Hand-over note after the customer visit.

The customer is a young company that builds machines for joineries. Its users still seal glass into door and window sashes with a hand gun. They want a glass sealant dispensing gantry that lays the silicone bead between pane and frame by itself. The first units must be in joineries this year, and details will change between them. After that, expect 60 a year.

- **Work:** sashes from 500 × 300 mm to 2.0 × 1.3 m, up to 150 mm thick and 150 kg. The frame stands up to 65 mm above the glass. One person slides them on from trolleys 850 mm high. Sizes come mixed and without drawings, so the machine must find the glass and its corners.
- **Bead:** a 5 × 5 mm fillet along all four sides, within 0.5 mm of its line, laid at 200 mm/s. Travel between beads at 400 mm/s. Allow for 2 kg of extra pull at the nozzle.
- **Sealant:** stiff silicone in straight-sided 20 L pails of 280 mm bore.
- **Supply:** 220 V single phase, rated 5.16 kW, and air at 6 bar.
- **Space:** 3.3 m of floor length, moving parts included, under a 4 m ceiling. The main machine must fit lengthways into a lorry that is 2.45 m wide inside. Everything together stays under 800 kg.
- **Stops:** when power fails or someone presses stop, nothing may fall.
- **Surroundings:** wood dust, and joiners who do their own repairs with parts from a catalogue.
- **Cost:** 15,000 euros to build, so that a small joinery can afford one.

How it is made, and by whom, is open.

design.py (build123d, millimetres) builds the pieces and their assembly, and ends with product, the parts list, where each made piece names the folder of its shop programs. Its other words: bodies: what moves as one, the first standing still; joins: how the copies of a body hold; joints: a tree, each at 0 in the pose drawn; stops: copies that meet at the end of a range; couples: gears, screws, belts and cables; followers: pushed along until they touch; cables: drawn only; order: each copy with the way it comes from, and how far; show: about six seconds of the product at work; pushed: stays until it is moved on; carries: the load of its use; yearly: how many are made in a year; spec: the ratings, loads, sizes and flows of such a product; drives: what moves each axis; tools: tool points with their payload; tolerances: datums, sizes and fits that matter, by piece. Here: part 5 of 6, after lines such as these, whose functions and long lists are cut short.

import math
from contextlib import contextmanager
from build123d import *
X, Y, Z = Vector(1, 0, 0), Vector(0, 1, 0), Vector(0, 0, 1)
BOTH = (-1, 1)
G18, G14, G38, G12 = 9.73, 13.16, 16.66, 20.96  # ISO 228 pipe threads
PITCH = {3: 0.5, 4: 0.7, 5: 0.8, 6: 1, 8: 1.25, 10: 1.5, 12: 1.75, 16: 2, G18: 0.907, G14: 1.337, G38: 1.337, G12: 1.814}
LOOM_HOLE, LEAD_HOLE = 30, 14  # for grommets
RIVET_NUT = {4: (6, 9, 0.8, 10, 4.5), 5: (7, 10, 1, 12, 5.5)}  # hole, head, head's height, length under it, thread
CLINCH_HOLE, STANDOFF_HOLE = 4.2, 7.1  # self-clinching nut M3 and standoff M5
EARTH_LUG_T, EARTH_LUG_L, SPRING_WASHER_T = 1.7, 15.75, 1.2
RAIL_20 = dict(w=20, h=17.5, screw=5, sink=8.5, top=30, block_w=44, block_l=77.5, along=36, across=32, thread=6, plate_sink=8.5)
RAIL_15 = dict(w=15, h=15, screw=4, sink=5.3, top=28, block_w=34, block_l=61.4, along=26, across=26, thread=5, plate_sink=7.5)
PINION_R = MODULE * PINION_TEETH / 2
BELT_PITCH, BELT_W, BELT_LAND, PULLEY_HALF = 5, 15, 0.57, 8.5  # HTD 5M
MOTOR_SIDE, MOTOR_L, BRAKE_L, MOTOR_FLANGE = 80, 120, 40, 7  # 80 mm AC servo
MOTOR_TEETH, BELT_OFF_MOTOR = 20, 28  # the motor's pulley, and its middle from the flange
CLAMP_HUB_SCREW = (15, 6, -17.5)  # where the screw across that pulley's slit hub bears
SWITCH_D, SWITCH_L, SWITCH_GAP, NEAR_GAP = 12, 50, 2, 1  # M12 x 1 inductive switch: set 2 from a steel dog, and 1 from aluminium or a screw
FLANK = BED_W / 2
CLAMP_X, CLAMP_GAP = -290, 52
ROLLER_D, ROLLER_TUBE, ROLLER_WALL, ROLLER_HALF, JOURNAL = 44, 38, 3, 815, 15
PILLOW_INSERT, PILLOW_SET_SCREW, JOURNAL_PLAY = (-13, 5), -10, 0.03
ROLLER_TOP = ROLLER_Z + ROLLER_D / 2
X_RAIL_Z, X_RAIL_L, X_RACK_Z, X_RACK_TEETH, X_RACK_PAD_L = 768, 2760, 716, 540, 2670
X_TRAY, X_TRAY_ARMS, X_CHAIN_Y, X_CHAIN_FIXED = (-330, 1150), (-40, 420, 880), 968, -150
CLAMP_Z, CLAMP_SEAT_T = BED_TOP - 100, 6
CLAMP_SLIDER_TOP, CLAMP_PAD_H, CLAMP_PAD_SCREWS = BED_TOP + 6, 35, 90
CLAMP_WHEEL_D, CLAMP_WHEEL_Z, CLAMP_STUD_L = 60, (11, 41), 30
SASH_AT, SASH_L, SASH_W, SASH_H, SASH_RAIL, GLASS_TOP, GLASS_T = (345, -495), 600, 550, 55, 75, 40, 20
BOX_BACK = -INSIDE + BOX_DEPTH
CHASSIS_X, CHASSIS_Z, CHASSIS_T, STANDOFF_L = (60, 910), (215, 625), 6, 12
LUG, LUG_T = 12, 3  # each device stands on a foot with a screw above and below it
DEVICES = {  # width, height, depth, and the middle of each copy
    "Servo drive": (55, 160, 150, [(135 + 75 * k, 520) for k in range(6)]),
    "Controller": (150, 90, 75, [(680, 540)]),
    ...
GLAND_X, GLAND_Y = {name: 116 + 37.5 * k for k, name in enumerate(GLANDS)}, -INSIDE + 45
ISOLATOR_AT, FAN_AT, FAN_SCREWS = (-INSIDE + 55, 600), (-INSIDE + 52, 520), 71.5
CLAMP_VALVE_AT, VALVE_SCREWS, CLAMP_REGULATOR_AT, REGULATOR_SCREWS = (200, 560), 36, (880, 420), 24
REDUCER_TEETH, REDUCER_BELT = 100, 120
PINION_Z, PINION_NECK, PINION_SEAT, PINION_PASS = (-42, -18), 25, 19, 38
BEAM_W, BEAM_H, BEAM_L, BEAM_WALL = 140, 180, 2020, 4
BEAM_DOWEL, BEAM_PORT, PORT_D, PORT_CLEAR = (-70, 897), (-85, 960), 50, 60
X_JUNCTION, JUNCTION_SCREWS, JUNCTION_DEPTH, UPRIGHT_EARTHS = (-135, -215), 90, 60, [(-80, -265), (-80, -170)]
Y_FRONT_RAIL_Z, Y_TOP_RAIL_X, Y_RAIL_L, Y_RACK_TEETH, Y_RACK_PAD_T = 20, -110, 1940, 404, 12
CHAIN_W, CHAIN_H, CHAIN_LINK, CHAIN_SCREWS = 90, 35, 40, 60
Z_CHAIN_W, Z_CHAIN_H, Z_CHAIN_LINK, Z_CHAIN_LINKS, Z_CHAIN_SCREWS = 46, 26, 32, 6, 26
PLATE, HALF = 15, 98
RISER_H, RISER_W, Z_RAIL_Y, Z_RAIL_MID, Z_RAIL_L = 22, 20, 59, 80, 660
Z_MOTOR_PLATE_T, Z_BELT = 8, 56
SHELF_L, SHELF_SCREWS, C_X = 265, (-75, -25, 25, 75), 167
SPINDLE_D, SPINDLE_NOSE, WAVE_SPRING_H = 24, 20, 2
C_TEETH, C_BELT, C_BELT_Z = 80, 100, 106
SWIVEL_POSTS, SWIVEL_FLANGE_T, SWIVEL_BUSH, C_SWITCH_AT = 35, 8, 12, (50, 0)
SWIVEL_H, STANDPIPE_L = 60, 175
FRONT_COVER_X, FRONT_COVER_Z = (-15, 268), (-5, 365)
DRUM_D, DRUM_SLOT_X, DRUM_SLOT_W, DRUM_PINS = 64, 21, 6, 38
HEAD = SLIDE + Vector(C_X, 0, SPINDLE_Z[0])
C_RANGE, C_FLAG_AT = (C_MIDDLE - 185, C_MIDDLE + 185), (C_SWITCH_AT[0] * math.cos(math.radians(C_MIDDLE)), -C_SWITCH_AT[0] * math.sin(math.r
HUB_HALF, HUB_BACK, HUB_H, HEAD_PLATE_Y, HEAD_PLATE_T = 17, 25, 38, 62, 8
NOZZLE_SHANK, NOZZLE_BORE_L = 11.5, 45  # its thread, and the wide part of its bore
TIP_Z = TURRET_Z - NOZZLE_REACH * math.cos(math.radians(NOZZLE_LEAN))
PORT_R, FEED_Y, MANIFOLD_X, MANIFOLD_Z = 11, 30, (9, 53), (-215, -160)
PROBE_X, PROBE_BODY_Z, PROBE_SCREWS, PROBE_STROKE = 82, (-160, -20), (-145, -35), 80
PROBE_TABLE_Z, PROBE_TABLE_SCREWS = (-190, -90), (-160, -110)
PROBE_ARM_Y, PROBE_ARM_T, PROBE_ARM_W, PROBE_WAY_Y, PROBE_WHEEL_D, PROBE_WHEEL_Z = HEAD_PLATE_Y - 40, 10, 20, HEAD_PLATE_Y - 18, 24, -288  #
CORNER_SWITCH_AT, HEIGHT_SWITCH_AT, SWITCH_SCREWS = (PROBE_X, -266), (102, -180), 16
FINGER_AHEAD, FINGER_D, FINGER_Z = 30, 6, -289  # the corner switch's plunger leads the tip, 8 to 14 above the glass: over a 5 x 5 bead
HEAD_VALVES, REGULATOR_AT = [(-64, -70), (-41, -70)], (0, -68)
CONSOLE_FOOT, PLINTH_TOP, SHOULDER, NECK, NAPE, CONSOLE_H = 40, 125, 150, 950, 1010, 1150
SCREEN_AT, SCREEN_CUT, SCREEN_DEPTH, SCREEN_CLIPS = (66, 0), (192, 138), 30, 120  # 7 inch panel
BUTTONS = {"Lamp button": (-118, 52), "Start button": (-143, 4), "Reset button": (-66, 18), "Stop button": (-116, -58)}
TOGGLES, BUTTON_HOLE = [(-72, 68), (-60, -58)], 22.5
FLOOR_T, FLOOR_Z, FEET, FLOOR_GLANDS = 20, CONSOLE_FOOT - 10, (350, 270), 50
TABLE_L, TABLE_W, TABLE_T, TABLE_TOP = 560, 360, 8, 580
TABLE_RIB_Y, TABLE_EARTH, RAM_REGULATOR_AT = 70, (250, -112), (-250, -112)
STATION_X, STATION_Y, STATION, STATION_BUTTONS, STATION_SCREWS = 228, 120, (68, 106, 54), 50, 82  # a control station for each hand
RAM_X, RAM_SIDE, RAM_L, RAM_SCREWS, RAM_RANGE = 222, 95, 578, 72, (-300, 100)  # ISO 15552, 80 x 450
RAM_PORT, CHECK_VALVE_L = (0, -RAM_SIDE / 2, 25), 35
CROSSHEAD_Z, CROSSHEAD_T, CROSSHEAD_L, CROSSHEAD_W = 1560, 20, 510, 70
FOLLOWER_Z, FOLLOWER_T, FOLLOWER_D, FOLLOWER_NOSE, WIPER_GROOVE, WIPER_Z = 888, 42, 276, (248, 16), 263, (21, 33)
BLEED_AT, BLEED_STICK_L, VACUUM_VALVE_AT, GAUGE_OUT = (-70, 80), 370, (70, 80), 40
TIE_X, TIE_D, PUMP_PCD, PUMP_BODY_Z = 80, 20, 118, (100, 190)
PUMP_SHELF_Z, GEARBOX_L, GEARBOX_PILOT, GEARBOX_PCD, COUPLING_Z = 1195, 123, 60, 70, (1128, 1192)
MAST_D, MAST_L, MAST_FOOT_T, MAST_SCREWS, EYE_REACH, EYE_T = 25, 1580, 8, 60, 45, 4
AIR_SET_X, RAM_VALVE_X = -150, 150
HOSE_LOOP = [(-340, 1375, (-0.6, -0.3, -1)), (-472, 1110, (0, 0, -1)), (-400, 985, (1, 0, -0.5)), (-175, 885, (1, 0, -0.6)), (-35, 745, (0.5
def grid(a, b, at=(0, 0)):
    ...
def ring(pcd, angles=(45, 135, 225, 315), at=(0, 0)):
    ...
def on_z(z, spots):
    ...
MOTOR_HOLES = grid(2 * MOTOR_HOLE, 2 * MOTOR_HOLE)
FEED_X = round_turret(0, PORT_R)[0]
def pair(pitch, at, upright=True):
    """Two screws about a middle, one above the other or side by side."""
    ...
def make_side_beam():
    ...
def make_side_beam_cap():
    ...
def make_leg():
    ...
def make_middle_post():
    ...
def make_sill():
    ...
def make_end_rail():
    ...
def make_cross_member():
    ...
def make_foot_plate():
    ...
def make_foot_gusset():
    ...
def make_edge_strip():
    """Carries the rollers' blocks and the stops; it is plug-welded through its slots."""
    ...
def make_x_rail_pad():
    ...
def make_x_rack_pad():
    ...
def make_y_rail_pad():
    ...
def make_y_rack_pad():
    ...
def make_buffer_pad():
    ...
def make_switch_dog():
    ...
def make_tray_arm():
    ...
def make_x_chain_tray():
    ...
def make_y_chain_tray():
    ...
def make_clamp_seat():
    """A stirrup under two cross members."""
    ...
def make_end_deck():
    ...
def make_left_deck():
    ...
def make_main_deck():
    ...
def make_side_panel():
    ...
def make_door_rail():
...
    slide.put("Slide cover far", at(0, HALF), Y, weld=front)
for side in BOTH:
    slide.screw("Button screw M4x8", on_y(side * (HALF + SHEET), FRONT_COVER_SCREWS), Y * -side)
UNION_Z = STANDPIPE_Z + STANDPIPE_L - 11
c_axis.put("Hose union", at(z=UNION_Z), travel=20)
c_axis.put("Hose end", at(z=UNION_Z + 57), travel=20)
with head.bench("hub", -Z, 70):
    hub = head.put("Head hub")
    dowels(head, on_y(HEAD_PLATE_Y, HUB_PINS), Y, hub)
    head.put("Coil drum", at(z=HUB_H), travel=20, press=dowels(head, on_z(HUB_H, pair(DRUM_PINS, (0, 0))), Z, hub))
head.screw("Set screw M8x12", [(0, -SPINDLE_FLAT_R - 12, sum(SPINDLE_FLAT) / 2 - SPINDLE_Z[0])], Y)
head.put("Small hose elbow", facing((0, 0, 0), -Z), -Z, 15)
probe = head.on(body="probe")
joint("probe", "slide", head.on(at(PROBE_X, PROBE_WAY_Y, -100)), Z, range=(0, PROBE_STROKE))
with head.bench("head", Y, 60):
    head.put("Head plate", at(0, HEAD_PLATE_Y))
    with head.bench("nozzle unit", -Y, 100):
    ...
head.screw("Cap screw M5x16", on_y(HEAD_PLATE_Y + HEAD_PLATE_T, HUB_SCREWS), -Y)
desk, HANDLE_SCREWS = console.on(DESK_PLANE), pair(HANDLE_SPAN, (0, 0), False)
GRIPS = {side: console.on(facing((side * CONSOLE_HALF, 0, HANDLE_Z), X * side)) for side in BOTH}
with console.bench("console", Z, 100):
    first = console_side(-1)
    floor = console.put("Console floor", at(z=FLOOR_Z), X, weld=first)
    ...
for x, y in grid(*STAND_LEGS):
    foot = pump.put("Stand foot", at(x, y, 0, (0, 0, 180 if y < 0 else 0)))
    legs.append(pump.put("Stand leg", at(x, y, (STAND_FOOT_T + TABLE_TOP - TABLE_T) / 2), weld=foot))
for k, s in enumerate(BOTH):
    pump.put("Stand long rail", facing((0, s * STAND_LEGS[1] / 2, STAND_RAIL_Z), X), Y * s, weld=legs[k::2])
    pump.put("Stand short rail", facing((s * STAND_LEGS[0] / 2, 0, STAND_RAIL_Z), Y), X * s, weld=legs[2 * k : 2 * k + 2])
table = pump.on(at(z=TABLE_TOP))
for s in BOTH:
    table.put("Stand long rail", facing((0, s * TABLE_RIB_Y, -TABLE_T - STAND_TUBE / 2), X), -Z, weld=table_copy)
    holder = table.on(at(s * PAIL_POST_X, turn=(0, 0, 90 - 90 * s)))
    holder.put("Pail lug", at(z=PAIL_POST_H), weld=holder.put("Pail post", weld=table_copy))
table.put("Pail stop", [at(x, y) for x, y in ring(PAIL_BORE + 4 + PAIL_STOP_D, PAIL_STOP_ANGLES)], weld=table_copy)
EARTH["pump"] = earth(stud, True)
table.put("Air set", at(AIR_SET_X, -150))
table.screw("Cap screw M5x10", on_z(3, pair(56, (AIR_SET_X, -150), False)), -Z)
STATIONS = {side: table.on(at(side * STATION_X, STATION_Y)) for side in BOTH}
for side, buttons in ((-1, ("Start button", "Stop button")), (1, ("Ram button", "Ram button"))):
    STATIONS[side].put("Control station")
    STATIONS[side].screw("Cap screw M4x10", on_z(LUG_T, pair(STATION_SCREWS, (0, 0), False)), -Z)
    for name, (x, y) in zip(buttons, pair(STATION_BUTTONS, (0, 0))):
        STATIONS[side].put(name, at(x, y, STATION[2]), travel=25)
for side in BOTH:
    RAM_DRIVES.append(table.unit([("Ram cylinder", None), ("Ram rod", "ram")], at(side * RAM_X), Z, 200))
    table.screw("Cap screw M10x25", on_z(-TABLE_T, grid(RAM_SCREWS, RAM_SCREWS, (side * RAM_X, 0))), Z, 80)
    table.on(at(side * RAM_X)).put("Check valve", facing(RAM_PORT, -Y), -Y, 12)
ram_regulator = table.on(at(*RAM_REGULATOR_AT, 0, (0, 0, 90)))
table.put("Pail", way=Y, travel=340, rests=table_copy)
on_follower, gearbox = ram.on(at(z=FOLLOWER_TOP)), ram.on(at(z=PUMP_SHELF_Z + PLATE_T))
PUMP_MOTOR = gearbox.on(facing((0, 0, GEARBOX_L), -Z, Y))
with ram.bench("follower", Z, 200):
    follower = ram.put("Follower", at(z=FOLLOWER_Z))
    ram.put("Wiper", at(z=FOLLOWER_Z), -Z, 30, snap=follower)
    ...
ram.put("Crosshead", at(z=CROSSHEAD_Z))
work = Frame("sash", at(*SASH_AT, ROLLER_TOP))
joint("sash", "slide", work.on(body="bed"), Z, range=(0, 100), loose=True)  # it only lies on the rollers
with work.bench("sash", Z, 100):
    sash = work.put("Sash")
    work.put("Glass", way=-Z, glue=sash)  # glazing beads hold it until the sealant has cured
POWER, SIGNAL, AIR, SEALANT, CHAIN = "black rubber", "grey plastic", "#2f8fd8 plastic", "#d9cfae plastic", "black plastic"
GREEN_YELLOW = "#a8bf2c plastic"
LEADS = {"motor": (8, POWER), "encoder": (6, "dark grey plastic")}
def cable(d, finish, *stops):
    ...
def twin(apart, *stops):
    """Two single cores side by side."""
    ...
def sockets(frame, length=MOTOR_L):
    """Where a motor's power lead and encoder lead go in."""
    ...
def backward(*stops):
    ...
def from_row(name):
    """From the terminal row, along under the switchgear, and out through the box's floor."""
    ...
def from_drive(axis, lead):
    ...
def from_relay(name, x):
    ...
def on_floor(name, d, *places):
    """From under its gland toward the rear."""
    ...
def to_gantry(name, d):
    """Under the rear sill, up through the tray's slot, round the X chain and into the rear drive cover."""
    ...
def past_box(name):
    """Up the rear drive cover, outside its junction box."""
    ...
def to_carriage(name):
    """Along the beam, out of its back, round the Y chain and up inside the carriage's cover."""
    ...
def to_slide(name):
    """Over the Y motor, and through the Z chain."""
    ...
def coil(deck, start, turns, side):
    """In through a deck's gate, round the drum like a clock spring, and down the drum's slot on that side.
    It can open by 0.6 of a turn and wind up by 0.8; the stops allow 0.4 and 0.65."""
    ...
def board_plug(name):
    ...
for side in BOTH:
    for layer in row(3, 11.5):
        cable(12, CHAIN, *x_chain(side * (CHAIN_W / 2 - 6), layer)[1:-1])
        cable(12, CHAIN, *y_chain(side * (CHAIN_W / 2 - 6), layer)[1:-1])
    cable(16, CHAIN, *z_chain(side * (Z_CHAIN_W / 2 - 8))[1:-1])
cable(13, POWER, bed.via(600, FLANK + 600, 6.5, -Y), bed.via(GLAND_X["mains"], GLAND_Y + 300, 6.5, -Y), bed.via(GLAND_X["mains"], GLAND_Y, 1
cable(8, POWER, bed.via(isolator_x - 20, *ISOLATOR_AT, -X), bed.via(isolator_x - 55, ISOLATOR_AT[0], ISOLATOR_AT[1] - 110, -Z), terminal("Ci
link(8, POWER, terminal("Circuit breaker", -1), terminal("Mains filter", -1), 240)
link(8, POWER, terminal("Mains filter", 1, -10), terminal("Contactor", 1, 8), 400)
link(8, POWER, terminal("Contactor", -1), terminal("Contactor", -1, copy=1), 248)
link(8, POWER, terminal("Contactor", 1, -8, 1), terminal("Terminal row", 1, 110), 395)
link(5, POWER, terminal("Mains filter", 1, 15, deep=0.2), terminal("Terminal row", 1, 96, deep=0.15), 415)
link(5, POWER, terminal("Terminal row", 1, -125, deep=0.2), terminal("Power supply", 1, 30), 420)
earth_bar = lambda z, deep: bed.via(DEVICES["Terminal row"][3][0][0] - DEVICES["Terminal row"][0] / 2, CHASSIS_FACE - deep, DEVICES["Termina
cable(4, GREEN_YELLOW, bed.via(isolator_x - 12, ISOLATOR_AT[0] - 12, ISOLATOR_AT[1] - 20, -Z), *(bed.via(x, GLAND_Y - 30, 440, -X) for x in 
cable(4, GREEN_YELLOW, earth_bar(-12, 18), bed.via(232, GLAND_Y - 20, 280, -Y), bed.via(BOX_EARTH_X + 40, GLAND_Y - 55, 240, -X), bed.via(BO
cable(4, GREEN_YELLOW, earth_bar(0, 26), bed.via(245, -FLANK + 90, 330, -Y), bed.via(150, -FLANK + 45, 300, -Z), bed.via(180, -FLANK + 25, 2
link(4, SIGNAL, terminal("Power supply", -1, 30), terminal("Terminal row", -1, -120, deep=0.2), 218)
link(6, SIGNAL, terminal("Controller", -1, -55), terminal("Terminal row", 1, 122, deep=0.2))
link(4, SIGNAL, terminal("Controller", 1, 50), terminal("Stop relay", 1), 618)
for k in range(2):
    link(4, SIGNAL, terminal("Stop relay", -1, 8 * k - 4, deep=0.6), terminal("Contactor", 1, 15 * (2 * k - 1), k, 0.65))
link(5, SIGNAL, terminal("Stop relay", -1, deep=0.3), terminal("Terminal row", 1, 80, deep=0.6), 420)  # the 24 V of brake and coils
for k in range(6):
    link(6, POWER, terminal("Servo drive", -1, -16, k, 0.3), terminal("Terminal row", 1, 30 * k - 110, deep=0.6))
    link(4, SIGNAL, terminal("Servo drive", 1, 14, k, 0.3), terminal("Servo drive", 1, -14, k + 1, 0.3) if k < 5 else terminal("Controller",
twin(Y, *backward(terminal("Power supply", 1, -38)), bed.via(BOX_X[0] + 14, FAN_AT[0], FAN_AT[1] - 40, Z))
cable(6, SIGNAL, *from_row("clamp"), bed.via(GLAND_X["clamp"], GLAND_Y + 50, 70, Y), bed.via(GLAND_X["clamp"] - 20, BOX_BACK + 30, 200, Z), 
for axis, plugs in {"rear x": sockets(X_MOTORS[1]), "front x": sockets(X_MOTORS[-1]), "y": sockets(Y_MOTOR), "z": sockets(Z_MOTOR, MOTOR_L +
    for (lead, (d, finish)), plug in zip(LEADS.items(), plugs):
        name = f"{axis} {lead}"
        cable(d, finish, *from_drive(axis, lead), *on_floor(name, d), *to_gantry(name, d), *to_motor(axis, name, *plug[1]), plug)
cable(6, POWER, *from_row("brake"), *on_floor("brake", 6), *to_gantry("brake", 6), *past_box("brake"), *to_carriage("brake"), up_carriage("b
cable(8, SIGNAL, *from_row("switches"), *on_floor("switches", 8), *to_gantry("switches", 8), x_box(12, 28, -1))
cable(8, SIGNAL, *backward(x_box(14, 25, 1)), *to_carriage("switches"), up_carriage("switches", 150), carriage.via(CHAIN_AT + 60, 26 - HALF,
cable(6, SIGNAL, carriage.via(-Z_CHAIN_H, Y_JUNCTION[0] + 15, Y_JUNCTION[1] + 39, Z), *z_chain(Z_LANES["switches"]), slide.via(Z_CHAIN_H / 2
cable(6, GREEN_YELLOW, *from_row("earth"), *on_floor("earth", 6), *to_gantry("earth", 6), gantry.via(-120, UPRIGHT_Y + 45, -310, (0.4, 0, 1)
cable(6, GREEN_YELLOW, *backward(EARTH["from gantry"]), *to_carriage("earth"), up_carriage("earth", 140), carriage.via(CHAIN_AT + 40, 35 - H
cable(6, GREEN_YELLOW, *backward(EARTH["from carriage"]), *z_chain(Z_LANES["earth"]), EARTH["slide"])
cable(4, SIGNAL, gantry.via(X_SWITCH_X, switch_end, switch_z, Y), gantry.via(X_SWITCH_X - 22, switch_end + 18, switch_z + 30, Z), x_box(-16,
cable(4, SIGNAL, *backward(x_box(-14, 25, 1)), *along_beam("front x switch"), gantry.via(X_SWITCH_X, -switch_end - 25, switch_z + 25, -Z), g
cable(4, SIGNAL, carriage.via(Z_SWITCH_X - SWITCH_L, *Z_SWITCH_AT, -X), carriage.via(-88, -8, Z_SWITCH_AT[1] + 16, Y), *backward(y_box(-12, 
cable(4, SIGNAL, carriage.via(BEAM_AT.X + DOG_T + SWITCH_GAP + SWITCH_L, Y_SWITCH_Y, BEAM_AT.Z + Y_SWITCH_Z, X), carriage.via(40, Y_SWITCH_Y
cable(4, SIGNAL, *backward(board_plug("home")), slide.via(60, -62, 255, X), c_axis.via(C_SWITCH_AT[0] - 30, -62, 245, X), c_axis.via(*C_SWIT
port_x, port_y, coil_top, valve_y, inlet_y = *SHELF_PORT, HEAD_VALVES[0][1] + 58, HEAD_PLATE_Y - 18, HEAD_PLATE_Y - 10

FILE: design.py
cable(6, SIGNAL, *backward(board_plug("head")), slide.via(port_x - 25, -port_y, 200, -Z), slide.via(port_x, -port_y, 60, -Z), slide.via(port_x - 5, -port_y, 10, -Z), slide.via(port_x + 20, -port_y - 9, -11, (1, -0.4, 0)), *coil(0, 270, 2.5, -1), head.via(-42, 18, 10, (-1, 1, 0)), head.via(HEAD_VALVES[0][0], valve_y, coil_top, -Z))
twin(Y, head.via(HEAD_VALVES[0][0] + 5, valve_y - 8, coil_top, Z), head.via(-50, valve_y - 8, coil_top + 11, X), head.via(HEAD_VALVES[1][0] + 2, valve_y - 8, coil_top, -Z))
for k, (x, z) in enumerate((CORNER_SWITCH_AT, HEIGHT_SWITCH_AT)):
    loop = [head.via(-10, 5 * k - 18, -32, X), head.via(85, 5 * k - 4, -32, (1, 0.3, 0)), head.via(122, PROBE_ARM_Y + 5 * k - 10, -62, -Z), *([] if k else [probe.via(x + 4, PROBE_ARM_Y - 8, z + 100, -Z)])]
    cable(4, POWER, head.via(HEAD_VALVES[0][0] + 5 * k - 2, valve_y - 16, coil_top - 12, -Y), *loop, probe.via(x, PROBE_ARM_Y - 5, z + 13, -Z))
cable(6, AIR, head.via(REGULATOR_AT[0] - 8, inlet_y, REGULATOR_AT[1] - 18, -Z), head.via(-26, inlet_y, -118, -X), head.via(HEAD_VALVES[1][0] - 5, inlet_y, HEAD_VALVES[1][1] - 28, Z))
cable(6, AIR, head.via(REGULATOR_AT[0] + 4, inlet_y, REGULATOR_AT[1] - 18, -Z), head.via(-30, inlet_y, -132, -X), head.via(HEAD_VALVES[0][0], inlet_y, HEAD_VALVES[0][1] - 28, Z))
cable(4, AIR, head.via(HEAD_VALVES[1][0], valve_y, HEAD_VALVES[1][1] - 8, -Y), head.via(-15, -16, -104, X), head.via(FEED_X, FEED_Y - 11, MANIFOLD_Z[1] + 52, Y))
for k, z in enumerate((-45, -60)):
    cable(4, AIR, head.via(HEAD_VALVES[0][0], valve_y, HEAD_VALVES[0][1] + 8 - 16 * k, -Y), head.via(-10, -20, z - 12, X), head.via(42, 20, z, Y), head.via(PROBE_X - 20, inlet_y, z, X))
cable(10, "white plastic", head.via(0, -30, -17, -Y), head.via(8, -78, -65, -Z), head.via(FEED_X, -58, -105, (0, 0.6, -1)), head.via(FEED_X, FEED_Y - 41, MANIFOLD_Z[1] + 20, Y))

cable(3, SIGNAL, c_axis.via(-13.5, 0, UNION_Z + 150, -X), c_axis.via(-60, 20, UNION_Z + 205, -X), c_axis.via(-105, 45, UNION_Z + 130, -Z), slide.via(Z_CHAIN_H + 3, 50, FRONT_COVER_Z[1] + 20, -Z), slide.via(Z_CHAIN_H + 3, 47, FRONT_COVER_Z[1] - 2, -Z), EARTH["hose"])  # earths the hose's braid

# console
for name, d, y, start, end in (("console", 8, FLOOR_GLANDS / 2, from_row("console"), screen.via(-50, 0, -SCREEN_DEPTH, Z)), ("console stop", 6, -FLOOR_GLANDS / 2, from_relay("console stop", -6), desk.via(*BUTTONS["Stop button"], -45, Z))):
    floor_run = [bed.via(x, GLAND_Y + 60 + y / 2, d / 2, -X) for x in (GLAND_X[name] - 120, -400)] + [bed.via(-520 - y, -FLANK - 50, d / 2, -Y), console.via(260, 160 + y, d / 2, (-1, -1, 0)), console.via(28, y, d / 2, -X)]
    cable(d, SIGNAL, *start, *floor_run, console.via(0, y, FLOOR_Z + 2, Z), console.via(0, y, NECK - 100, Z), end)
for k, (x, y, deep) in enumerate([(*spot, 45) for name, spot in BUTTONS.items() if name != "Stop button"] + [(*spot, 24) for spot in TOGGLES]):
    twin(X, screen.via(-80, 12 * k - 30, -SCREEN_DEPTH, -Z), desk.via((x - 14) / 2, y / 2, -72, -X), desk.via(x, y, -deep, Z))
lamp_x, lamp_y = BUTTONS["Lamp button"]
twin(X, screen.via(-80, 30, -SCREEN_DEPTH, -Z), desk.via((lamp_x - 14) / 2, lamp_y - 8, -72, -X), desk.via(lamp_x, lamp_y + 8, -45, Z))  # the lit button's lamp

# pump, air and sealant
for k, (lead, (d, finish)) in enumerate(LEADS.items()):
    plug = sockets(PUMP_MOTOR)[k]
    floor_run = [*on_floor("metering " + lead, d, FLANK + 500), pump.via(380, 260 + 15 * k, d / 2, -X), pump.via(180, 220 + 15 * k, 250, Z), table.via(180, 220 + 15 * k, 200, Z)]
    cable(d, finish, *from_drive("metering", lead), *floor_run, ram.via(0, 170 + 15 * k, plug[1][2] - 110, Z), plug)
air_port = lambda side, way, z=110: table.via(AIR_SET_X + side * 22, -150, z, X * way)
ram_valve = lambda x, y, z, way: table.via(RAM_VALVE_X + x, -150 + y, z, way)
cable(10, AIR, pump.via(-600, -150, 5, X), pump.via(-330, -150, 250, Z), pump.via(-330, -150, TABLE_TOP + 20, Z), table.via(AIR_SET_X - 90, -150, 110, X), air_port(-1, 1))
cable(8, AIR, table.via(AIR_SET_X, -128, 110, Y), table.via(AIR_SET_X - 20, -100, 60, -Z), ram_regulator.via(0, -18, 15, Y))
cable(8, AIR, ram_regulator.via(-18, 0, 15, -X), table.via(AIR_SET_X - 40, -195, 15, X), ram_valve(-35, -45, 9, X), ram_valve(0, -11, 9, Y))
twin(Z, ram_valve(43, 10.5, 26, Y), ram_valve(0, 26, 30, -X), ram_valve(-43, 10.5, 26, -Y))
edge_x = TABLE_L / 2 + 25
up_stand = lambda y, d: [pump.via(edge_x + 130, y, d / 2, -X), pump.via(edge_x, y, 150, Z), table.via(edge_x, y, -10, Z)]
cable(6, GREEN_YELLOW, *from_row("pump earth"), *on_floor("pump earth", 6, FLANK - 200), *up_stand(TABLE_EARTH[1], 6), EARTH["pump"])
cable(7, SIGNAL, *from_row("pump control"), *on_floor("pump control", 7, FLANK), *up_stand(STATION_Y, 7), STATIONS[1].via(STATION[0] / 2, 0, 28, -X))
cable(5, SIGNAL, STATIONS[1].via(STATION[0] / 2, -30, 28, X), table.via(edge_x - 15, 0, 28, -Y), table.via(edge_x - 15, -110, 28, -Y), ram_valve(58, 0, 20, -X))
cable(5, SIGNAL, STATIONS[1].via(0, STATION[1] / 2, 28, Y), *(table.via(s * (STATION_X - 60), TABLE_W / 2 + 12, -25, -X) for s in (1, -1)), STATIONS[-1].via(0, STATION[1] / 2, 28, -Y))
round_stand = [pump.via(380, 320, 3, -X), pump.via(-200, 320, 3, -X), pump.via(-edge_x, STATION_Y + 100, 150, Z), table.via(-edge_x, STATION_Y, -20, Z)]
cable(6, SIGNAL, *from_relay("pump stop", 6), *on_floor("pump stop", 6, FLANK + 200), *round_stand, STATIONS[-1].via(-STATION[0] / 2, 0, 28, X))
for side in BOTH:
    x, y = side * RAM_X, RAM_PORT[1]
    up, down = [[ram_valve(side * (8 + 2 * k), 8 * k - 4, 18, Z), *([table.via(u, -165 + 8 * k, 70 + 15 * k, -X) for u in (50, -50)] + [table.via(AIR_SET_X, -116 + 8 * k, 70 + 15 * k, -X)] if side < 0 else [table.via(185, -150 + 12 * k, 60 + 15 * k, X)])] for k in range(2)]
    cable(6, AIR, *up, table.via(x, y - CHECK_VALVE_L, RAM_PORT[2], Y))
    cable(6, AIR, *down, *(table.via(x, y - 40, z, Z) for z in (150, RAM_L - 65)), table.via(x, y, RAM_L - RAM_PORT[2], Y))
    cable(4, AIR, table.via(x, y - 36, 150, -Z), table.via(x, y - 18, RAM_PORT[2] + 11, -Z))  # the down line's air opens the check valve
air_down = lambda k: [air_port(1, 1, 98 + 24 * k), table.via(-70 + 12 * k, -205, 50, -Z), pump.via(-70 + 12 * k, -205, 150, -Z)]
cable(8, AIR, *air_down(0), bed.via(-100, FLANK + 200, 4, -Y), bed.via(700, 0, 4, -Y), bed.via(CLAMP_REGULATOR_AT[0], BOX_BACK + 30, 250, Z), clamp_regulator.via(0, -18, 15, Y))
cable(8, AIR, clamp_regulator.via(18, 0, 15, X), clamp_valve.via(-11, 0, 9, X))
for side in BOTH:
    cable(8, AIR, clamp_valve.via(0, side * 8, 18, Z), bed.via(CLAMP_X + 150, side * 560, 640, (-1, side, 0)), bed.via(CLAMP_X, side * 700, CLAMP_Z, Z))
feed = [bed.via(X_CHAIN_FIXED - 220, FLANK + 180, 3, -Y), bed.via(X_CHAIN_FIXED - 155, FLANK - 110, 3, X), *to_gantry("air", 6), *past_box("air"), *to_carriage("air"), *to_slide("air")]
feed += [slide.via(port_x - 25, port_y + 12, 150, -Z), slide.via(port_x, port_y + 5, 50, -Z), slide.via(port_x, port_y + 5, 6, -Z), *coil(1, 180, 2.25, 1)]
cable(6, AIR, *air_down(1), *feed, head.via(DRUM_SLOT_X + 2, 10, 0, (0, 0.5, -1)), head.via(REGULATOR_AT[0] + 8, inlet_y - 4, REGULATOR_AT[1] + 18, -Z))
mast_top = CROSSHEAD_Z + CROSSHEAD_T + MAST_FOOT_T + MAST_L
overhead = [slide.via(C_X + x, 0, z, way) for x, z, way in HOSE_LOOP]
hose = [on_follower.via(0, -62, PUMP_BODY_Z[0] + 90, Z), ram.via(0, -62, CROSSHEAD_Z, Z), ram.via(0, -EYE_REACH, mast_top - 150, Z), ram.via(0, -EYE_REACH, mast_top + 30, Z), ram.via(190, -370, mast_top + 260, (0.65, -0.75, 0))]
cable(16, SEALANT, *hose, *overhead, c_axis.via(0, 0, UNION_Z + 167, -Z))

# ================================================================ pieces
GREY, BEIGE, TEAL, BLACK = "#a9aca0 paint", "#cdc9ae paint", "#5cc2ae paint", "black paint"
STEEL, THIN, ALLOY, STAINLESS, ACETAL = "mild steel S235", "steel DC01", "aluminium 6061-T6", "stainless steel 304", "acetal (POM)"
ANODISED, WHITE = "anodised aluminium", "white plastic"
MADE = [
    (STEEL, GREY, "Side beam, Side beam cap, Leg, Middle post, Sill, End rail, Cross member, Foot plate, Foot gusset, Edge strip, X rail pad, X rack pad, Y rail pad, Y rack pad, Buffer pad, Switch dog, Tray arm, Clamp seat"),
    (STEEL, GREY, "Stand leg, Stand long rail, Stand short rail, Stand foot, Pump table, Pail post, Pail lug, Pail stop, Crosshead"),
    (STEEL, BEIGE, "Beam, Beam cap, Beam foot, Upright cap, Front upright, Rear upright, Upright rib"),
    (THIN, GREY, "X chain tray, End deck, Electrics box"),
    (THIN, TEAL, "Left deck, Main deck, Side panel"),
    (STEEL, TEAL, "Door rail, Door stile"),
    (THIN, BEIGE, "Y chain tray, X chain bracket, Front cover band, Rear cover band, Drive cover back, Drive cover face, Carriage cover near, Carriage cover far, Carriage cover roof"),
    (THIN, BEIGE, "Slide cover near, Slide cover far, Slide cover front, Console side, Console wall, Console nape, Console desk"),
    (THIN, BLACK, "Belt hood, Y chain bracket"),
    (STEEL, BLACK, "Console floor"),
    (STEEL, "#9cc4ae paint", "Mast, Mast foot, Hose eye"),
    (STEEL, "blackened steel", "Roller tube, Roller stub"),
    ("aluminium 5052-H32", "aluminium", "Electrics chassis"),
    ("rubber NBR", "#9c4a34 rubber", "Roller sleeve"),
    (ACETAL, WHITE, "Edge stop, Probe wheel"),
    (ACETAL, "black plastic", "Coil rim, Coil floor, Coil drum"),
    (ALLOY, ANODISED, "Buffer block, Reducer base, Y reducer base, Reducer lid, Post, Long post, Saddle, Back plate, Brace, Riser, Retainer, Tail block, Z motor plate, Slide plate, Nut block, Shelf, Motor shelf"),
    (ALLOY, ANODISED, "Spindle housing, Housing cap, Head hub, Head plate, Follower, Pump shelf"),
    (ALLOY, "black anodised aluminium", "Head block, Probe arm, Clamp pad"),
    ("aluminium 5052-H32", "#45433f paint", "Fascia"),
    ("alloy steel 42CrMo4", "blackened steel", "Pinion shaft"),
    (STAINLESS, "stainless steel", "Spindle, Stop dog, Stop dog pin, Nozzle body, Nozzle turret, Nozzle, Tie rod"),
    ("FR4", "green plastic", "Junction board"),
]
PIECES = {name: {"folder": name.lower().replace(" ", "_"), "material": material, "finish": finish} for material, finish, names in MADE for name in names.split(", ")}
PIECES["Nozzle"]["threads"] = [{"male": True, "d": G18, "pitch": PITCH[G18], "from": [0, 0, -2], "to": [0, 0, -NOZZLE_SHANK]}]
STANDARD = {"Cap screw": "ISO4762", "Button screw": "ISO7380", "Set screw": "ISO4026", "Levelling screw": "ISO4017", "Nut": "ISO4032", "Thin nut": "ISO4035", "Washer": "ISO7089", "Dowel": "ISO2338", "Standoff": "STANDOFF", "Clinch nut": "CLINCH", "O-ring": "ORING", "Stud": "ROD"}
for name in PLACES:
    kind, _, size = name.rpartition(" ")
    if kind in STANDARD and name not in PIECES:
        PIECES[name] = {"bought": f"{STANDARD[kind]} {size}", **({"finish": "blackened steel"} if "screw" in kind else {})}
    elif name.startswith(("Bearing 6000", "Bearing 6002", "Bearing 6004", "Bearing 6005")):
        PIECES[name] = {"bought": kind.upper()}
for name in ("O-ring 8x1.5", "O-ring 36x3"):
    PIECES[name]["material"] = "rubber FKM"


def threads(d, spots, way, length, male=False, pitch=None):
    return [{"male": male, "d": d, "pitch": pitch or PITCH[d], "from": list(p), "to": list(Vector(p) + way * length)} for p in spots]


def buy(sold_as, **parts):
    """The parts of one bought unit: material, finish, grams, and any threads."""
    for name, (material, finish, grams, *tapped) in parts.items():
        PIECES[name.replace("_", " ")] = {"bought": sold_as, "material": material, "finish": finish, "grams": grams, **({"threads": sum(tapped, [])} if tapped else {})}


HARD, DARK, BRIGHT, METAL, PLASTIC = "bearing steel", "blackened steel", "bright steel", "aluminium", "PA6"
for axis, size, length, grams_a_mm, grams in (("X", RAIL_20, X_RAIL_L, 2.21, 300), ("Y", RAIL_20, Y_RAIL_L, 2.21, 300), ("Z", RAIL_15, Z_RAIL_L, 1.45, 180)):
    holes = threads(size["screw"], on_z(size["top"], grid(size["along"], size["across"])), -Z, size["thread"])
    buy(f"profile rail and carriage {size['w']}, standard, {length} long", **{f"{axis} rail": (HARD, DARK, round(length * grams_a_mm)), f"{axis} block": (HARD, "ground steel", grams, holes)})
buy("rack module 1.5, 20 x 22, 540 teeth", X_rack=("steel C45", DARK, 8000))
buy("rack module 1.5, 20 x 22, 404 teeth", Y_rack=("steel C45", DARK, 6000))
buy("AC servo motor 80 mm, 220 V 750 W, 2.4 N m, 17-bit encoder", Servo_motor=(METAL, BLACK, 2540), Servo_motor_shaft=("steel C45", BRIGHT, 260))
buy("AC servo motor 80 mm, 220 V 750 W, 2.4 N m, 17-bit encoder, 24 V power-off brake", Brake_motor=(METAL, BLACK, 3300), Brake_motor_shaft=("steel C45", BRIGHT, 260))
buy("timing pulley HTD 5M, 20 teeth, flanged, bore 19, clamp hub", Motor_pulley=("steel C45", DARK, 170, threads(5, [(CLAMP_HUB_SCREW[0], -0.75, CLAMP_HUB_SCREW[2])], -Y, 11)))
buy("timing pulley HTD 5M, 20 teeth, bore 10, keyway", Screw_pulley=("steel C45", DARK, 145, threads(4, [(0, 5, -14)], Y, 13)))
buy("timing pulley HTD 5M, 100 teeth, bore 19, keyway", Reducer_pulley=(METAL, METAL, 620, threads(4, [(0, PINION_SEAT / 2, 12.75)], Y, 10.5)))

buy("timing pulley HTD 5M, 80 teeth, bore 24, keyway", Spindle_pulley=(METAL, METAL, 420, threads(4, [(0, SPINDLE_D / 2, -14)], Y, 10), threads(6, on_z(PULLEY_HALF, [C_FLAG_AT]), -Z, 7.5)))
for name, teeth in (("Reducer belt", REDUCER_BELT), ("Z belt", Z_BELT), ("C belt", C_BELT)):
    buy(f"timing belt HTD 5M, 15 wide, endless, {teeth * BELT_PITCH} long", **{name: ("rubber", "black rubber", round(teeth / 4))})
buy("ball screw and nut 16 x 10, thread 470 long, keyed end", Ball_screw=(HARD, BRIGHT, 740, threads(12, [(0, 0, 16)], Z, 12, True, 1)), Ball_nut=(HARD, "grey steel", 240))
buy("angular-contact ball bearing 7001, 12 x 28 x 8", Bearing_7001_outer=(HARD, BRIGHT, 14), Bearing_7001_inner=(HARD, BRIGHT, 8))
buy("bearing lock nut M12x1, self-locking", Bearing_nut=("steel C45", DARK, 11, threads(12, O, Z, 10, pitch=1)))
buy("shaft circlip DIN 471 15 x 1", Circlip_15=("spring steel", DARK, 0.8))
buy("shaft circlip DIN 471 10 x 1", Circlip_10=("spring steel", DARK, 0.4))
buy("parallel key DIN6885 A 3 x 3 x 20", Key_3x3x20=("steel C45", BRIGHT, 1.4))
buy("parallel key DIN6885 A 6 x 6 x 25", Key_6x6x25=("steel C45", BRIGHT, 6.7))
buy("parallel key DIN6885 A 8 x 7 x 20", Key_8x7x20=("steel C45", BRIGHT, 8))
buy("ISO 7379 shoulder screw, shoulder 6 x 10, thread M5", Shoulder_screw_6x10=("steel", BRIGHT, 6, threads(5, [(0, 0, -10)], -Z, 9.5, True)))
buy("ISO 7379 shoulder screw, shoulder 8 x 12, thread M6", Shoulder_screw_8x12=("steel", BRIGHT, 12, threads(6, [(0, 0, -12)], -Z, 11, True)))
buy("ISO 7379 shoulder screw, shoulder 8 x 40, thread M6", Shoulder_screw_8x40=("steel", BRIGHT, 23, threads(6, [(0, 0, -40)], -Z, 11, True)))
for d, grams in ((4, 1.4), (5, 2)):
    length, thread = RIVET_NUT[d][3:]
    buy(f"blind rivet nut M{d}, flat head, sheet 0.5-3, steel", **{f"Rivet nut M{d}": ("steel", "zinc steel", grams, threads(d, [(0, 0, -length)], Z, thread))})
buy("weld stud M5 x 10, ISO 13918 PT, steel 4.8, copper plated", Weld_stud_M5x10=(STEEL, "copper", 1.4, threads(5, [(0, 0, 2)], Z, 8, True)))
buy("bare ring terminal 4 mm2, M5", Earth_lug=("copper", "tin", 1.5))
buy("spring lock washer M5, DIN 127 B, 5.1 x 9.2 x 1.2", Spring_washer_M5=("spring steel", "zinc steel", 0.4))
buy("large washer ISO 7093 M6, 6.4 x 18 x 1.6", Large_washer_M6=("steel", "zinc steel", 2.8))
buy("bearing preload wave spring for a 47 bore, free height 3.5, 150 N at 2", Wave_spring=("spring steel", DARK, 2))
buy("spacer sleeve 3.2 x 6 x 8", Board_spacer=(PLASTIC, WHITE, 0.2))
buy("pillow block KP002, shaft 15, sealed", Pillow_block=("zinc", "dark grey steel", 85), Pillow_block_insert=(HARD, BRIGHT, 30, threads(4, [(0, JOURNAL / 2, PILLOW_SET_SCREW)], Y, 3.5)))
buy("polyurethane buffer 30 x 25, M8 stud", Buffer=("steel", "#c9a23a plastic", 28, threads(8, O, -Z, 15, True)))
buy("cable chain 25 x 80, radius 95 to 175, end bracket with links", Chain_end=(PLASTIC, "black plastic", 50))
buy("cable chain 18 x 38, radius 50, end bracket with links", Z_chain_end=(PLASTIC, "black plastic", 55))
buy("inductive switch M12x1, PNP, 24 V, 4 mm", Inductive_switch=("brass", "nickel", 30, threads(SWITCH_D, O, Z, SWITCH_L, True, 1)))
buy("AC servo drive 220 V 750 W, 4.5 A, 13 A peak, with dynamic brake", Servo_drive=("PC-ABS V0", "black plastic", 1000))
buy("motion controller PLC 24 V, six axes, 24 inputs, 16 outputs", Controller=("PC-ABS V0", "light grey plastic", 500))
buy("two-channel safety relay 24 V", Stop_relay=("PA6 V0", "yellow plastic", 190))
buy("circuit breaker two-pole 230 V C32", Circuit_breaker=("PA6 V0", WHITE, 220))
buy("mains filter 250 V 30 A", Mains_filter=("steel", "zinc steel", 450))
buy("contactor 32 A, coil 24 V DC", Contactor=("PA6 V0", "grey plastic", 400))
buy("terminal row 32 A, double deck, 64 ways, with earth and fuse terminals", Terminal_row=("PA6 V0", "grey plastic", 700))
buy("enclosed power supply 24 V 150 W, 6.5 A", Power_supply=(METAL, METAL, 480))
buy("junction box IP65 with 14 terminals and four glands", Junction_box=("PC", "light grey plastic", 170))
buy("cable gland M20 x 1.5, for cables of 6 to 13", Cable_gland=(PLASTIC, "black plastic", 9, threads(20, O, -Z, 12, True, 1.5)))
for name, hole, wall, grams in (("Port", PORT_D, BEAM_WALL, 6), ("Loom", LOOM_HOLE, PLATE, 7), ("Lead", LEAD_HOLE, PLATE, 2), ("Swivel", SWIVEL_BUSH, SWIVEL_FLANGE_T, 1)):
    buy(f"rubber grommet for a {hole} mm hole, {wall} mm panel", **{name + " grommet": ("rubber", "black rubber", grams)})
buy("pressure gauge 50, 0 to 250 bar, G1/4 at the back", Pressure_gauge=(STAINLESS, BRIGHT, 130, threads(G14, O, -Z, 11, True)))
buy("street elbow G1/4, 250 bar", Gauge_elbow=(STAINLESS, BRIGHT, 160, threads(G14, O, -Z, 11, True), threads(G14, [(0, 16, GAUGE_OUT)], -Y, 14)))
buy("gland lock nut M20 x 1.5", Gland_nut=(PLASTIC, "black plastic", 1.5, threads(20, O, Z, 5, pitch=1.5)))
buy("axial fan 80 x 25, 24 V 2 W", Fan=("PBT-GF30", "black plastic", 80, threads(4, on_z(0, grid(FAN_SCREWS, FAN_SCREWS)), Z, 25)))
buy("filter grille with mat, 80 size", Fan_filter=("ABS V0", "black plastic", 30))
buy("self-adhesive EPDM foam strip 10 x 6", Door_seal=("foam", "black rubber", 25))
NECK_THREAD, RING_THREAD = threads(22, O, -Z, 18, True, 1), threads(22, O, Z, 18, pitch=1)
buy("isolator handle 22 mm, lockable", Isolator_knob=(PLASTIC, "red plastic", 60, threads(22, O, -Z, 16, True, 1)))
buy("isolator switch two-pole 230 V 32 A, with an unswitched earth terminal", Isolator_switch=("PA6 V0", "black plastic", 90, RING_THREAD))
buy("push button 22 mm, lit 24 V", Lamp_button=(PLASTIC, "#9cf0c0 plastic", 18, NECK_THREAD))
buy("push button 22 mm, green", Start_button=(PLASTIC, "green plastic", 18, NECK_THREAD))
buy("push button 22 mm, black", Reset_button=(PLASTIC, "black plastic", 18, NECK_THREAD))
buy("push button 22 mm, white, spring return", Ram_button=(PLASTIC, WHITE, 18, NECK_THREAD))
buy("control station IP65 for two 22 mm buttons, with contact blocks, 24 V", Control_station=("PC", "light grey plastic", 190, threads(22, on_z(STATION[2], pair(STATION_BUTTONS, (0, 0))), -Z, 20, pitch=1)))
buy("emergency stop button 22 mm, 40 mm head, twist release", Stop_button=(PLASTIC, "red plastic", 30, NECK_THREAD))
buy("contact block with collar, two contacts, 24 V", Contact_block=(PLASTIC, "black plastic", 40, RING_THREAD))
buy("toggle switch 12 mm, 24 V", Toggle_switch=("brass", "nickel", 22, threads(12, O, Z, 11, True, 1)))
buy("touchscreen 7 inch with 8 inputs, 4 outputs and RS-485, 24 V 8 W", Touchscreen=("PC-ABS", "#26282a plastic", 560, threads(4, on_z(-SCREEN_DEPTH, pair(SCREEN_CLIPS, (0, 0))), Z, 9)))
buy("panel clip of a touchscreen", Screen_clip=("steel", "zinc steel", 28))
buy("bow handle 132, counterbored", Handle=("PA6-GF30", "black plastic", 85))
buy("adjusting foot with a moulded-on base of 40 and a stud M8 x 40", Levelling_foot=("steel", "black plastic", 23, threads(8, [(0, 0, 13)], Z, 40, True)))
buy("pneumatic solenoid valve 5/2, 24 V 2.5 W", Air_valve=(METAL, METAL, 70), Valve_coil=(PLASTIC, "#d8842c plastic", 50))
buy("pneumatic solenoid valve 5/3, centre vented, with exhaust throttles, two coils 24 V 2.5 W", Ram_valve=(METAL, METAL, 80), Ram_valve_coil=(PLASTIC, "#d8842c plastic", 50))
buy("pneumatic solenoid valve 5/3, centre closed, with exhaust throttles, two coils 24 V 2.5 W", Clamp_valve=(METAL, METAL, 80), Clamp_valve_coil=(PLASTIC, "#d8842c plastic", 50))
buy("pilot-operated check valve G3/8, air, 10 bar", Check_valve=("brass", "nickel", 75, threads(G38, O, -Z, 9, True)))
buy("air regulator with gauge, 0 to 10 bar", Regulator=(METAL, BLACK, 160, threads(4, on_z(0, pair(REGULATOR_SCREWS, (0, 0))), Z, 10)))
buy("air filter, regulator and venting shut-off valve with gauge, 10 bar", Air_set=(METAL, "#2c4a9a paint", 450))
buy("rodless air cylinder 63 x 1250 with slide guide, 1870 N at 6 bar", Rodless_cylinder=(METAL, "black anodised aluminium", 15500), Rodless_slider=(METAL, ANODISED, 2200, threads(6, on_z(CLAMP_SLIDER_TOP - CLAMP_Z, pair(CLAMP_PAD_SCREWS, (0, 0))), -Z, 14)))
buy("stud track roller 60 x 30 with polyurethane tyre, M16", Clamp_stud=(HARD, DARK, 180, threads(16, O, -Z, CLAMP_STUD_L, True)), Clamp_wheel=(HARD, "black plastic", 330))
buy("guided air cylinder 12 x 80, slide table, with end lock when drawn in", Probe_slide=(METAL, "grey steel", 255, threads(4, [(0, HEAD_PLATE_Y, z) for z in PROBE_SCREWS], -Y, 10)), Probe_table=(METAL, ANODISED, 110, threads(4, [(0, PROBE_ARM_Y + PROBE_ARM_T, z) for z in PROBE_TABLE_SCREWS], Y, 8)))
buy("contact switch with nylon plunger, 15 overtravel, 24 V", Corner_switch=(PLASTIC, WHITE, 14))
buy("contact switch with plunger, 24 V", Height_switch=(PLASTIC, "#e0b428 plastic", 9))
buy("air-operated suck-back sealant valve G1/4, PTFE seals, 250 bar", Sealant_valve=(STAINLESS, "#e4e4e0 paint", 240, threads(G14, O, -Z, 9, True), threads(G14, [(0, -11, 20)], Y, 10)))
buy("crimped hose end with swivelling stud G1/4", Small_hose_end=(STAINLESS, BRIGHT, 35, threads(G14, O, -Z, 0.6 * G14, True)))
buy("crimped hose elbow G1/4", Small_hose_elbow=(STAINLESS, BRIGHT, 70, threads(G14, O, -Z, 0.6 * G14, True)))
buy("crimped hose end with swivelling stud G1/2", Hose_end=("steel", "#e2dcc0 paint", 260, threads(G12, O, -Z, 0.6 * G12, True)))
buy("crimped hose elbow G1/2", Hose_elbow=("steel", "zinc steel", 300, threads(G12, O, -Z, 0.6 * G12, True)))
buy("reducing socket G1/2 to G3/8", Hose_union=("brass", "brass", 340, threads(G38, O, Z, 12), threads(G12, [(0, 0, 57)], -Z, 15)))
buy("barrel nipple G3/8 x 175", Standpipe=(STAINLESS, BRIGHT, 170, threads(G38, O, Z, 14, True), threads(G38, [(0, 0, STANDPIPE_L)], -Z, 14, True)))
buy("rotary union G1/4 to G3/8, PTFE seals, 250 bar", Swivel_body=(STAINLESS, BRIGHT, 620, threads(G38, [(0, 0, SWIVEL_H)], -Z, 12)), Swivel_rotor=(STAINLESS, BRIGHT, 100, threads(G14, O, -Z, 11, True)))
buy("ISO air cylinder 80 x 450, 3016 N at 6 bar", Ram_cylinder=(METAL, ANODISED, 5200, threads(10, on_z(0, grid(RAM_SCREWS, RAM_SCREWS)), Z, 18), threads(G38, [RAM_PORT], Y, 12)), Ram_rod=("steel C45", "chrome", 2500, threads(20, [(0, 0, CROSSHEAD_Z - TABLE_TOP)], Z, 40, True, 1.5)))
buy("follower wiper ring for a 280 pail", Wiper=("rubber EPDM", "black rubber", 90))
buy("bleed stick G1/4 with tee handle, 370 long", Bleed_plug=(STAINLESS, BRIGHT, 290, threads(G14, O, -Z, FOLLOWER_T, True)))
buy("vacuum breaker G1/4 with flush poppet, opens at 0.02 bar", Vacuum_valve=(STAINLESS, BRIGHT, 50, threads(G14, O, -Z, FOLLOWER_T, True)))
buy("metering gear pump 3 mL a turn, with suction neck and a relief valve at 120 bar", Gear_pump=("tool steel", "grey steel", 5200, threads(G12, [(0, -35, PUMP_BODY_Z[0] + 20)], Y, 15), threads(G14, [(0, 35, PUMP_BODY_Z[1] - 30)], -Y, 13)), Gear_pump_shaft=("tool steel", BRIGHT, 110))
buy("jaw coupling with clamp hubs 40, bores 14 and 20", Coupling=(METAL, METAL, 170))
buy("planetary gearbox 80, 10 to 1, with clamp hub", Gearbox=("steel", "grey steel", 2000, threads(6, on_z(0, ring(GEARBOX_PCD)), Z, 10), threads(6, on_z(GEARBOX_L, MOTOR_HOLES), -Z, 14)), Gearbox_output=("steel", BRIGHT, 300), Gearbox_input=("steel", BRIGHT, 300))
buy("sealant pail 20 L, straight-sided", Pail=("HDPE", WHITE, 900))
buy("wooden window sash", Sash=("mahogany", "#4a1216 paint", 4200))
buy("insulating glass unit", Glass=("glass", "clear", 4000))
for name in ("Pail", "Sash", "Glass"):
    PIECES[name]["prop"] = True
for name in ("Reducer belt", "Z belt", "C belt", "Circlip 15", "Circlip 10", "Port grommet", "Loom grommet", "Lead grommet", "Swivel grommet"):
    PIECES[name]["flexible"] = True

BEAD_INSET, CORNER_INSET, PROBE_BEHIND = 4.5, 8, 50  # the probe comes down once the corner is so far behind
DOSE = 1.5  # degrees of the pump for a mm of a 5 x 5 fillet
BEAD_Z = ROLLER_TOP + GLASS_TOP + 4 - HEAD.Z - TIP_Z
TOUCH_Z = ROLLER_TOP + GLASS_TOP + 0.2 - HEAD.Z - PROBE_WHEEL_Z + PROBE_WHEEL_D / 2  # the probe's wheel finds the glass
RIDING = TOUCH_Z - BEAD_Z


def on_bead(c, along, across):
    """The head turned to c, so far on from the pane's middle and so far to its right."""
    a = math.radians(c - 90)
    return {"x": SASH_AT[0] - HEAD.X + along * math.cos(a) + across * math.sin(a), "y": SASH_AT[1] - HEAD.Y + along * math.sin(a) - across * math.cos(a), "c": c}


SHOW, dosed = [], 0
for c in (-90, 0, 90, 180):
    half, out = [size / 2 - SASH_RAIL for size in ((SASH_L, SASH_W) if c % 180 else (SASH_W, SASH_L))]
    start, clear, felt, end = [{**on_bead(c, along, out - BEAD_INSET), "metering": dosed + DOSE * (along + half - CORNER_INSET)} for along in (CORNER_INSET - half, PROBE_BEHIND - half, half - FINGER_AHEAD - 0.2, half - CORNER_INSET)]
    if not SHOW:
        SHOW += [{"move": {**clear, "metering": 0}, "seconds": 0.6}, {"move": {"z": TOUCH_Z}, "seconds": 0.5}, {"move": {"z": BEAD_Z, "probe": PROBE_STROKE}, "seconds": 0.15}]
    SHOW += [
        {"move": start, "seconds": 0.25},
        {"move": clear, "seconds": 0.1, "steady": True},
        {"move": {"probe": RIDING}, "seconds": 0.12},
        {"move": felt, "seconds": 0.45, "steady": True},
        {"move": {"probe": PROBE_STROKE}, "seconds": 0.12},  # its plunger has felt the corner
        {"move": end, "seconds": 0.1, "steady": True},
    ]
    dosed = end["metering"] + DOSE * CORNER_INSET  # the bead goes on round the corner
SHOW += [{"move": {"z": 0}, "seconds": 0.4}, {"move": {"x": 0, "y": 0, "c": 0, "probe": 0}, "seconds": 0.6}]

MOTOR_RATED, MOTOR_PEAK, EFFICIENCY = 2.4, 7.2, 0.9


def servo(axis, by, gain, speed, **more):
    return {"joint": axis, "by": by, "rated": round(MOTOR_RATED * gain * EFFICIENCY, 1), "peak": round(MOTOR_PEAK * gain * EFFICIENCY, 1), "speed": speed, **more}


RACK_GAIN = REDUCER_TEETH / MOTOR_TEETH * 1000 / PINION_R

def copies(name, shape):
    return [place * shape for place in PLACES[name]]


if __name__ == "__main__":
    assembly = Compound(children=[
        *copies("Foot plate", make_foot_plate()),  # Foot plate
        *copies("Leg", make_leg()),  # Leg
        *copies("Foot gusset", make_foot_gusset()),  # Foot gusset
        *copies("Sill", make_sill()),  # Sill
        *copies("Middle post", make_middle_post()),  # Middle post
        *copies("Side beam", make_side_beam()),  # Side beam
        *copies("Side beam cap", make_side_beam_cap()),  # Side beam cap
        *copies("End rail", make_end_rail()),  # End rail
        *copies("Electrics box", make_electrics_box()),  # Electrics box
        *copies("Cross member", make_cross_member()),  # Cross member
        *copies("Clamp seat", make_clamp_seat()),  # Clamp seat
        *copies("Edge strip", make_edge_strip()),  # Edge strip
        *copies("X rail pad", make_x_rail_pad()),  # X rail pad
        *copies("X rack pad", make_x_rack_pad()),  # X rack pad
        *copies("Buffer pad", make_buffer_pad()),  # Buffer pad
        *copies("Switch dog", make_switch_dog()),  # Switch dog
        *copies("Tray arm", make_tray_arm()),  # Tray arm
        *copies("X chain tray", make_x_chain_tray()),  # X chain tray
        *copies("Electrics chassis", make_electrics_chassis()),  # Electrics chassis
        *copies("Clamp pad", make_clamp_pad()),  # Clamp pad
        *copies("End deck", make_end_deck()),  # End deck
        *copies("Left deck", make_left_deck()),  # Left deck
        *copies("Main deck", make_main_deck()),  # Main deck
        *copies("Roller tube", make_roller_tube()),  # Roller tube
        *copies("Roller stub", make_roller_stub()),  # Roller stub
        *copies("Roller sleeve", make_roller_sleeve()),  # Roller sleeve
        *copies("Edge stop", make_edge_stop()),  # Edge stop
        *copies("Side panel", make_side_panel()),  # Side panel
        *copies("Door rail", make_door_rail()),  # Door rail
        *copies("Door stile", make_door_stile()),  # Door stile
        *copies("Buffer block", make_buffer_block()),  # Buffer block
        *copies("Front upright", make_front_upright()),  # Front upright
        *copies("Upright cap", make_upright_cap()),  # Upright cap
        *copies("Upright rib", make_upright_rib()),  # Upright rib
        *copies("Rear upright", make_rear_upright()),  # Rear upright
        *copies("X chain bracket", make_x_chain_bracket()),  # X chain bracket
        *copies("Beam", make_beam()),  # Beam
        *copies("Beam cap", make_beam_cap()),  # Beam cap
        *copies("Beam foot", make_beam_foot()),  # Beam foot
        *copies("Y rail pad", make_y_rail_pad()),  # Y rail pad
        *copies("Y rack pad", make_y_rack_pad()),  # Y rack pad
        *copies("Y chain tray", make_y_chain_tray()),  # Y chain tray
        *copies("Reducer base", make_reducer_base()),  # Reducer base
        *copies("Y reducer base", make_y_reducer_base()),  # Y reducer base
        *copies("Pinion shaft", make_pinion_shaft()),  # Pinion shaft
        *copies("Post", make_post()),  # Post
        *copies("Reducer lid", make_reducer_lid()),  # Reducer lid
        *copies("Drive cover face", make_drive_cover_face()),  # Drive cover face
        *copies("Front cover band", make_front_cover_band()),  # Front cover band
        *copies("Drive cover back", make_drive_cover_back()),  # Drive cover back
        *copies("Rear cover band", make_rear_cover_band()),  # Rear cover band
        *copies("Saddle", make_saddle()),  # Saddle
        *copies("Brace", make_brace()),  # Brace
        *copies("Back plate", make_back_plate()),  # Back plate
        *copies("Y chain bracket", make_y_chain_bracket()),  # Y chain bracket
        *copies("Riser", make_riser()),  # Riser
        *copies("Nut block", make_nut_block()),  # Nut block
        *copies("Head block", make_head_block()),  # Head block
        *copies("Retainer", make_retainer()),  # Retainer
        *copies("Tail block", make_tail_block()),  # Tail block
        *copies("Z motor plate", make_z_motor_plate()),  # Z motor plate
        *copies("Belt hood", make_belt_hood()),  # Belt hood
        *copies("Carriage cover roof", make_carriage_cover_roof()),  # Carriage cover roof
        *copies("Carriage cover near", make_carriage_cover_near()),  # Carriage cover near
        *copies("Carriage cover far", make_carriage_cover_far()),  # Carriage cover far
        *copies("Slide plate", make_slide_plate()),  # Slide plate
        *copies("Shelf", make_shelf()),  # Shelf
        *copies("Spindle housing", make_spindle_housing()),  # Spindle housing
        *copies("Spindle", make_spindle()),  # Spindle
        *copies("Housing cap", make_housing_cap()),  # Housing cap
        *copies("Long post", make_long_post()),  # Long post
        *copies("Motor shelf", make_motor_shelf()),  # Motor shelf
        *copies("Stop dog", make_stop_dog()),  # Stop dog
        *copies("Stop dog pin", make_stop_dog_pin()),  # Stop dog pin
        *copies("Coil rim", make_coil_rim()),  # Coil rim
        *copies("Coil floor", make_coil_floor()),  # Coil floor
        *copies("Coil drum", make_coil_drum()),  # Coil drum
        *copies("Junction board", make_junction_board()),  # Junction board
        *copies("Slide cover front", make_slide_cover_front()),  # Slide cover front
        *copies("Slide cover near", make_slide_cover_near()),  # Slide cover near
        *copies("Slide cover far", make_slide_cover_far()),  # Slide cover far
        *copies("Head hub", make_head_hub()),  # Head hub
        *copies("Head plate", make_head_plate()),  # Head plate
        *copies("Nozzle body", make_nozzle_body()),  # Nozzle body
        *copies("Nozzle turret", make_nozzle_turret()),  # Nozzle turret
        *copies("Nozzle", make_nozzle()),  # Nozzle
        *copies("Probe arm", make_probe_arm()),  # Probe arm
        *copies("Probe wheel", make_probe_wheel()),  # Probe wheel
        *copies("Console side", make_console_side()),  # Console side
        *copies("Console floor", make_console_floor()),  # Console floor
        *copies("Console wall", make_console_wall()),  # Console wall
        *copies("Console desk", make_console_desk()),  # Console desk
        *copies("Console nape", make_console_nape()),  # Console nape
        *copies("Fascia", make_fascia()),  # Fascia
        *copies("Stand foot", make_stand_foot()),  # Stand foot
        *copies("Stand leg", make_stand_leg()),  # Stand leg
        *copies("Stand long rail", make_stand_long_rail()),  # Stand long rail
        *copies("Stand short rail", make_stand_short_rail()),  # Stand short rail
        *copies("Pump table", make_pump_table()),  # Pump table
        *copies("Pail post", make_pail_post()),  # Pail post
        *copies("Pail lug", make_pail_lug()),  # Pail lug
        *copies("Pail stop", make_pail_stop()),  # Pail stop
        *copies("Follower", make_follower()),  # Follower
        *copies("Tie rod", make_tie_rod()),  # Tie rod
        *copies("Pump shelf", make_pump_shelf()),  # Pump shelf
        *copies("Crosshead", make_crosshead()),  # Crosshead
        *copies("Mast foot", make_mast_foot()),  # Mast foot
        *copies("Mast", make_mast()),  # Mast
        *copies("Hose eye", make_hose_eye()),  # Hose eye
        *copies("Standoff M5x12", make_ring(5, STANDOFF_HOLE, STANDOFF_L)),  # Standoff M5x12
        *copies("Clinch nut M3", make_clinch_nut()),  # Clinch nut M3
        *copies("Weld stud M5x10", make_weld_stud()),  # Weld stud M5x10
        *copies("Rivet nut M5", make_rivet_nut(5)),  # Rivet nut M5
        *copies("Rivet nut M4", make_rivet_nut(4)),  # Rivet nut M4
        *copies("Cable gland", make_gland()),  # Cable gland
        *copies("Gland nut", make_nut(20, 26, 5)),  # Gland nut
        *copies("Earth lug", make_earth_lug()),  # Earth lug
        *copies("Spring washer M5", make_ring(5.1, 9.2, SPRING_WASHER_T)),  # Spring washer M5
        *copies("Servo drive", make_device(*DEVICES["Servo drive"][:3])),  # Servo drive
        *copies("Controller", make_device(*DEVICES["Controller"][:3])),  # Controller
        *copies("Stop relay", make_device(*DEVICES["Stop relay"][:3])),  # Stop relay
        *copies("Circuit breaker", make_device(*DEVICES["Circuit breaker"][:3])),  # Circuit breaker
        *copies("Mains filter", make_device(*DEVICES["Mains filter"][:3])),  # Mains filter
        *copies("Contactor", make_device(*DEVICES["Contactor"][:3])),  # Contactor
        *copies("Terminal row", make_device(*DEVICES["Terminal row"][:3])),  # Terminal row
        *copies("Power supply", make_device(*DEVICES["Power supply"][:3])),  # Power supply
        *copies("Isolator knob", make_isolator_knob()),  # Isolator knob
        *copies("Isolator switch", make_contact_block()),  # Isolator switch
        *copies("Fan", make_fan()),  # Fan
        *copies("Fan filter", make_fan_filter()),  # Fan filter
        *copies("Door seal", make_door_seal()),  # Door seal
        *copies("Air valve", make_air_valve()),  # Air valve
        *copies("Valve coil", make_valve_coil()),  # Valve coil
        *copies("Clamp valve", make_air_valve()),  # Clamp valve
        *copies("Clamp valve coil", make_valve_coil()),  # Clamp valve coil
        *copies("Rodless cylinder", make_rodless_cylinder()),  # Rodless cylinder
        *copies("Rodless slider", make_rodless_slider()),  # Rodless slider
        *copies("Clamp stud", make_clamp_stud()),  # Clamp stud
        *copies("Clamp wheel", make_clamp_wheel()),  # Clamp wheel
        *copies("Pillow block", make_pillow_block()),  # Pillow block
        *copies("Pillow block insert", make_pillow_insert()),  # Pillow block insert
        *copies("X rail", make_rail(RAIL_20, X_RAIL_L)),  # X rail
        *copies("X block", make_rail_block(RAIL_20)),  # X block
        *copies("X rack", make_rack(X_RACK_TEETH)),  # X rack
        *copies("Buffer", make_buffer()),  # Buffer
        *copies("Chain end", make_chain_end(2, CHAIN_LINK, CHAIN_W, CHAIN_H, CHAIN_SCREWS)),  # Chain end
        *copies("Port grommet", make_grommet(PORT_D, PORT_D - 6, BEAM_WALL)),  # Port grommet
        *copies("Inductive switch", make_pin(SWITCH_D, 0, SWITCH_L)),  # Inductive switch
        *copies("Thin nut M12x1", make_nut(12, 18, 6)),  # Thin nut M12x1
        *copies("Bearing 6002 outer", make_outer_ring(6002)),  # Bearing 6002 outer
        *copies("Bearing 6002 inner", make_inner_ring(6002)),  # Bearing 6002 inner
        *copies("Bearing 6004 outer", make_outer_ring(6004)),  # Bearing 6004 outer
        *copies("Bearing 6004 inner", make_inner_ring(6004)),  # Bearing 6004 inner
        *copies("Reducer pulley", make_pulley(REDUCER_TEETH, PINION_SEAT, 40, 15.5, (6, 12.3))),  # Reducer pulley
        *copies("Servo motor", make_motor(MOTOR_L)),  # Servo motor
        *copies("Servo motor shaft", make_motor_shaft()),  # Servo motor shaft
        *copies("Motor pulley", make_motor_pulley()),  # Motor pulley
        *copies("Reducer belt", make_belt(REDUCER_TEETH, REDUCER_BELT)),  # Reducer belt
        *copies("Circlip 15", make_circlip(14.3, 19.5)),  # Circlip 15

        *copies("Junction box", make_device(60, JUNCTION_SCREWS - LUG, JUNCTION_DEPTH)),  # Junction box
        *copies("Y rail", make_rail(RAIL_20, Y_RAIL_L)),  # Y rail
        *copies("Y block", make_rail_block(RAIL_20)),  # Y block
        *copies("Y rack", make_rack(Y_RACK_TEETH)),  # Y rack
        *copies("Lead grommet", make_grommet(LEAD_HOLE, LEAD_HOLE - 4, PLATE)),  # Lead grommet
        *copies("Z chain end", make_chain_end(Z_CHAIN_LINKS, Z_CHAIN_LINK, Z_CHAIN_W, Z_CHAIN_H, Z_CHAIN_SCREWS)),  # Z chain end
        *copies("Z rail", make_rail(RAIL_15, Z_RAIL_L)),  # Z rail
        *copies("Z block", make_rail_block(RAIL_15)),  # Z block
        *copies("Ball screw", make_ball_screw()),  # Ball screw
        *copies("Ball nut", make_ball_nut()),  # Ball nut
        *copies("Bearing 7001 outer", make_outer_ring(7001)),  # Bearing 7001 outer
        *copies("Bearing 7001 inner", make_inner_ring(7001)),  # Bearing 7001 inner
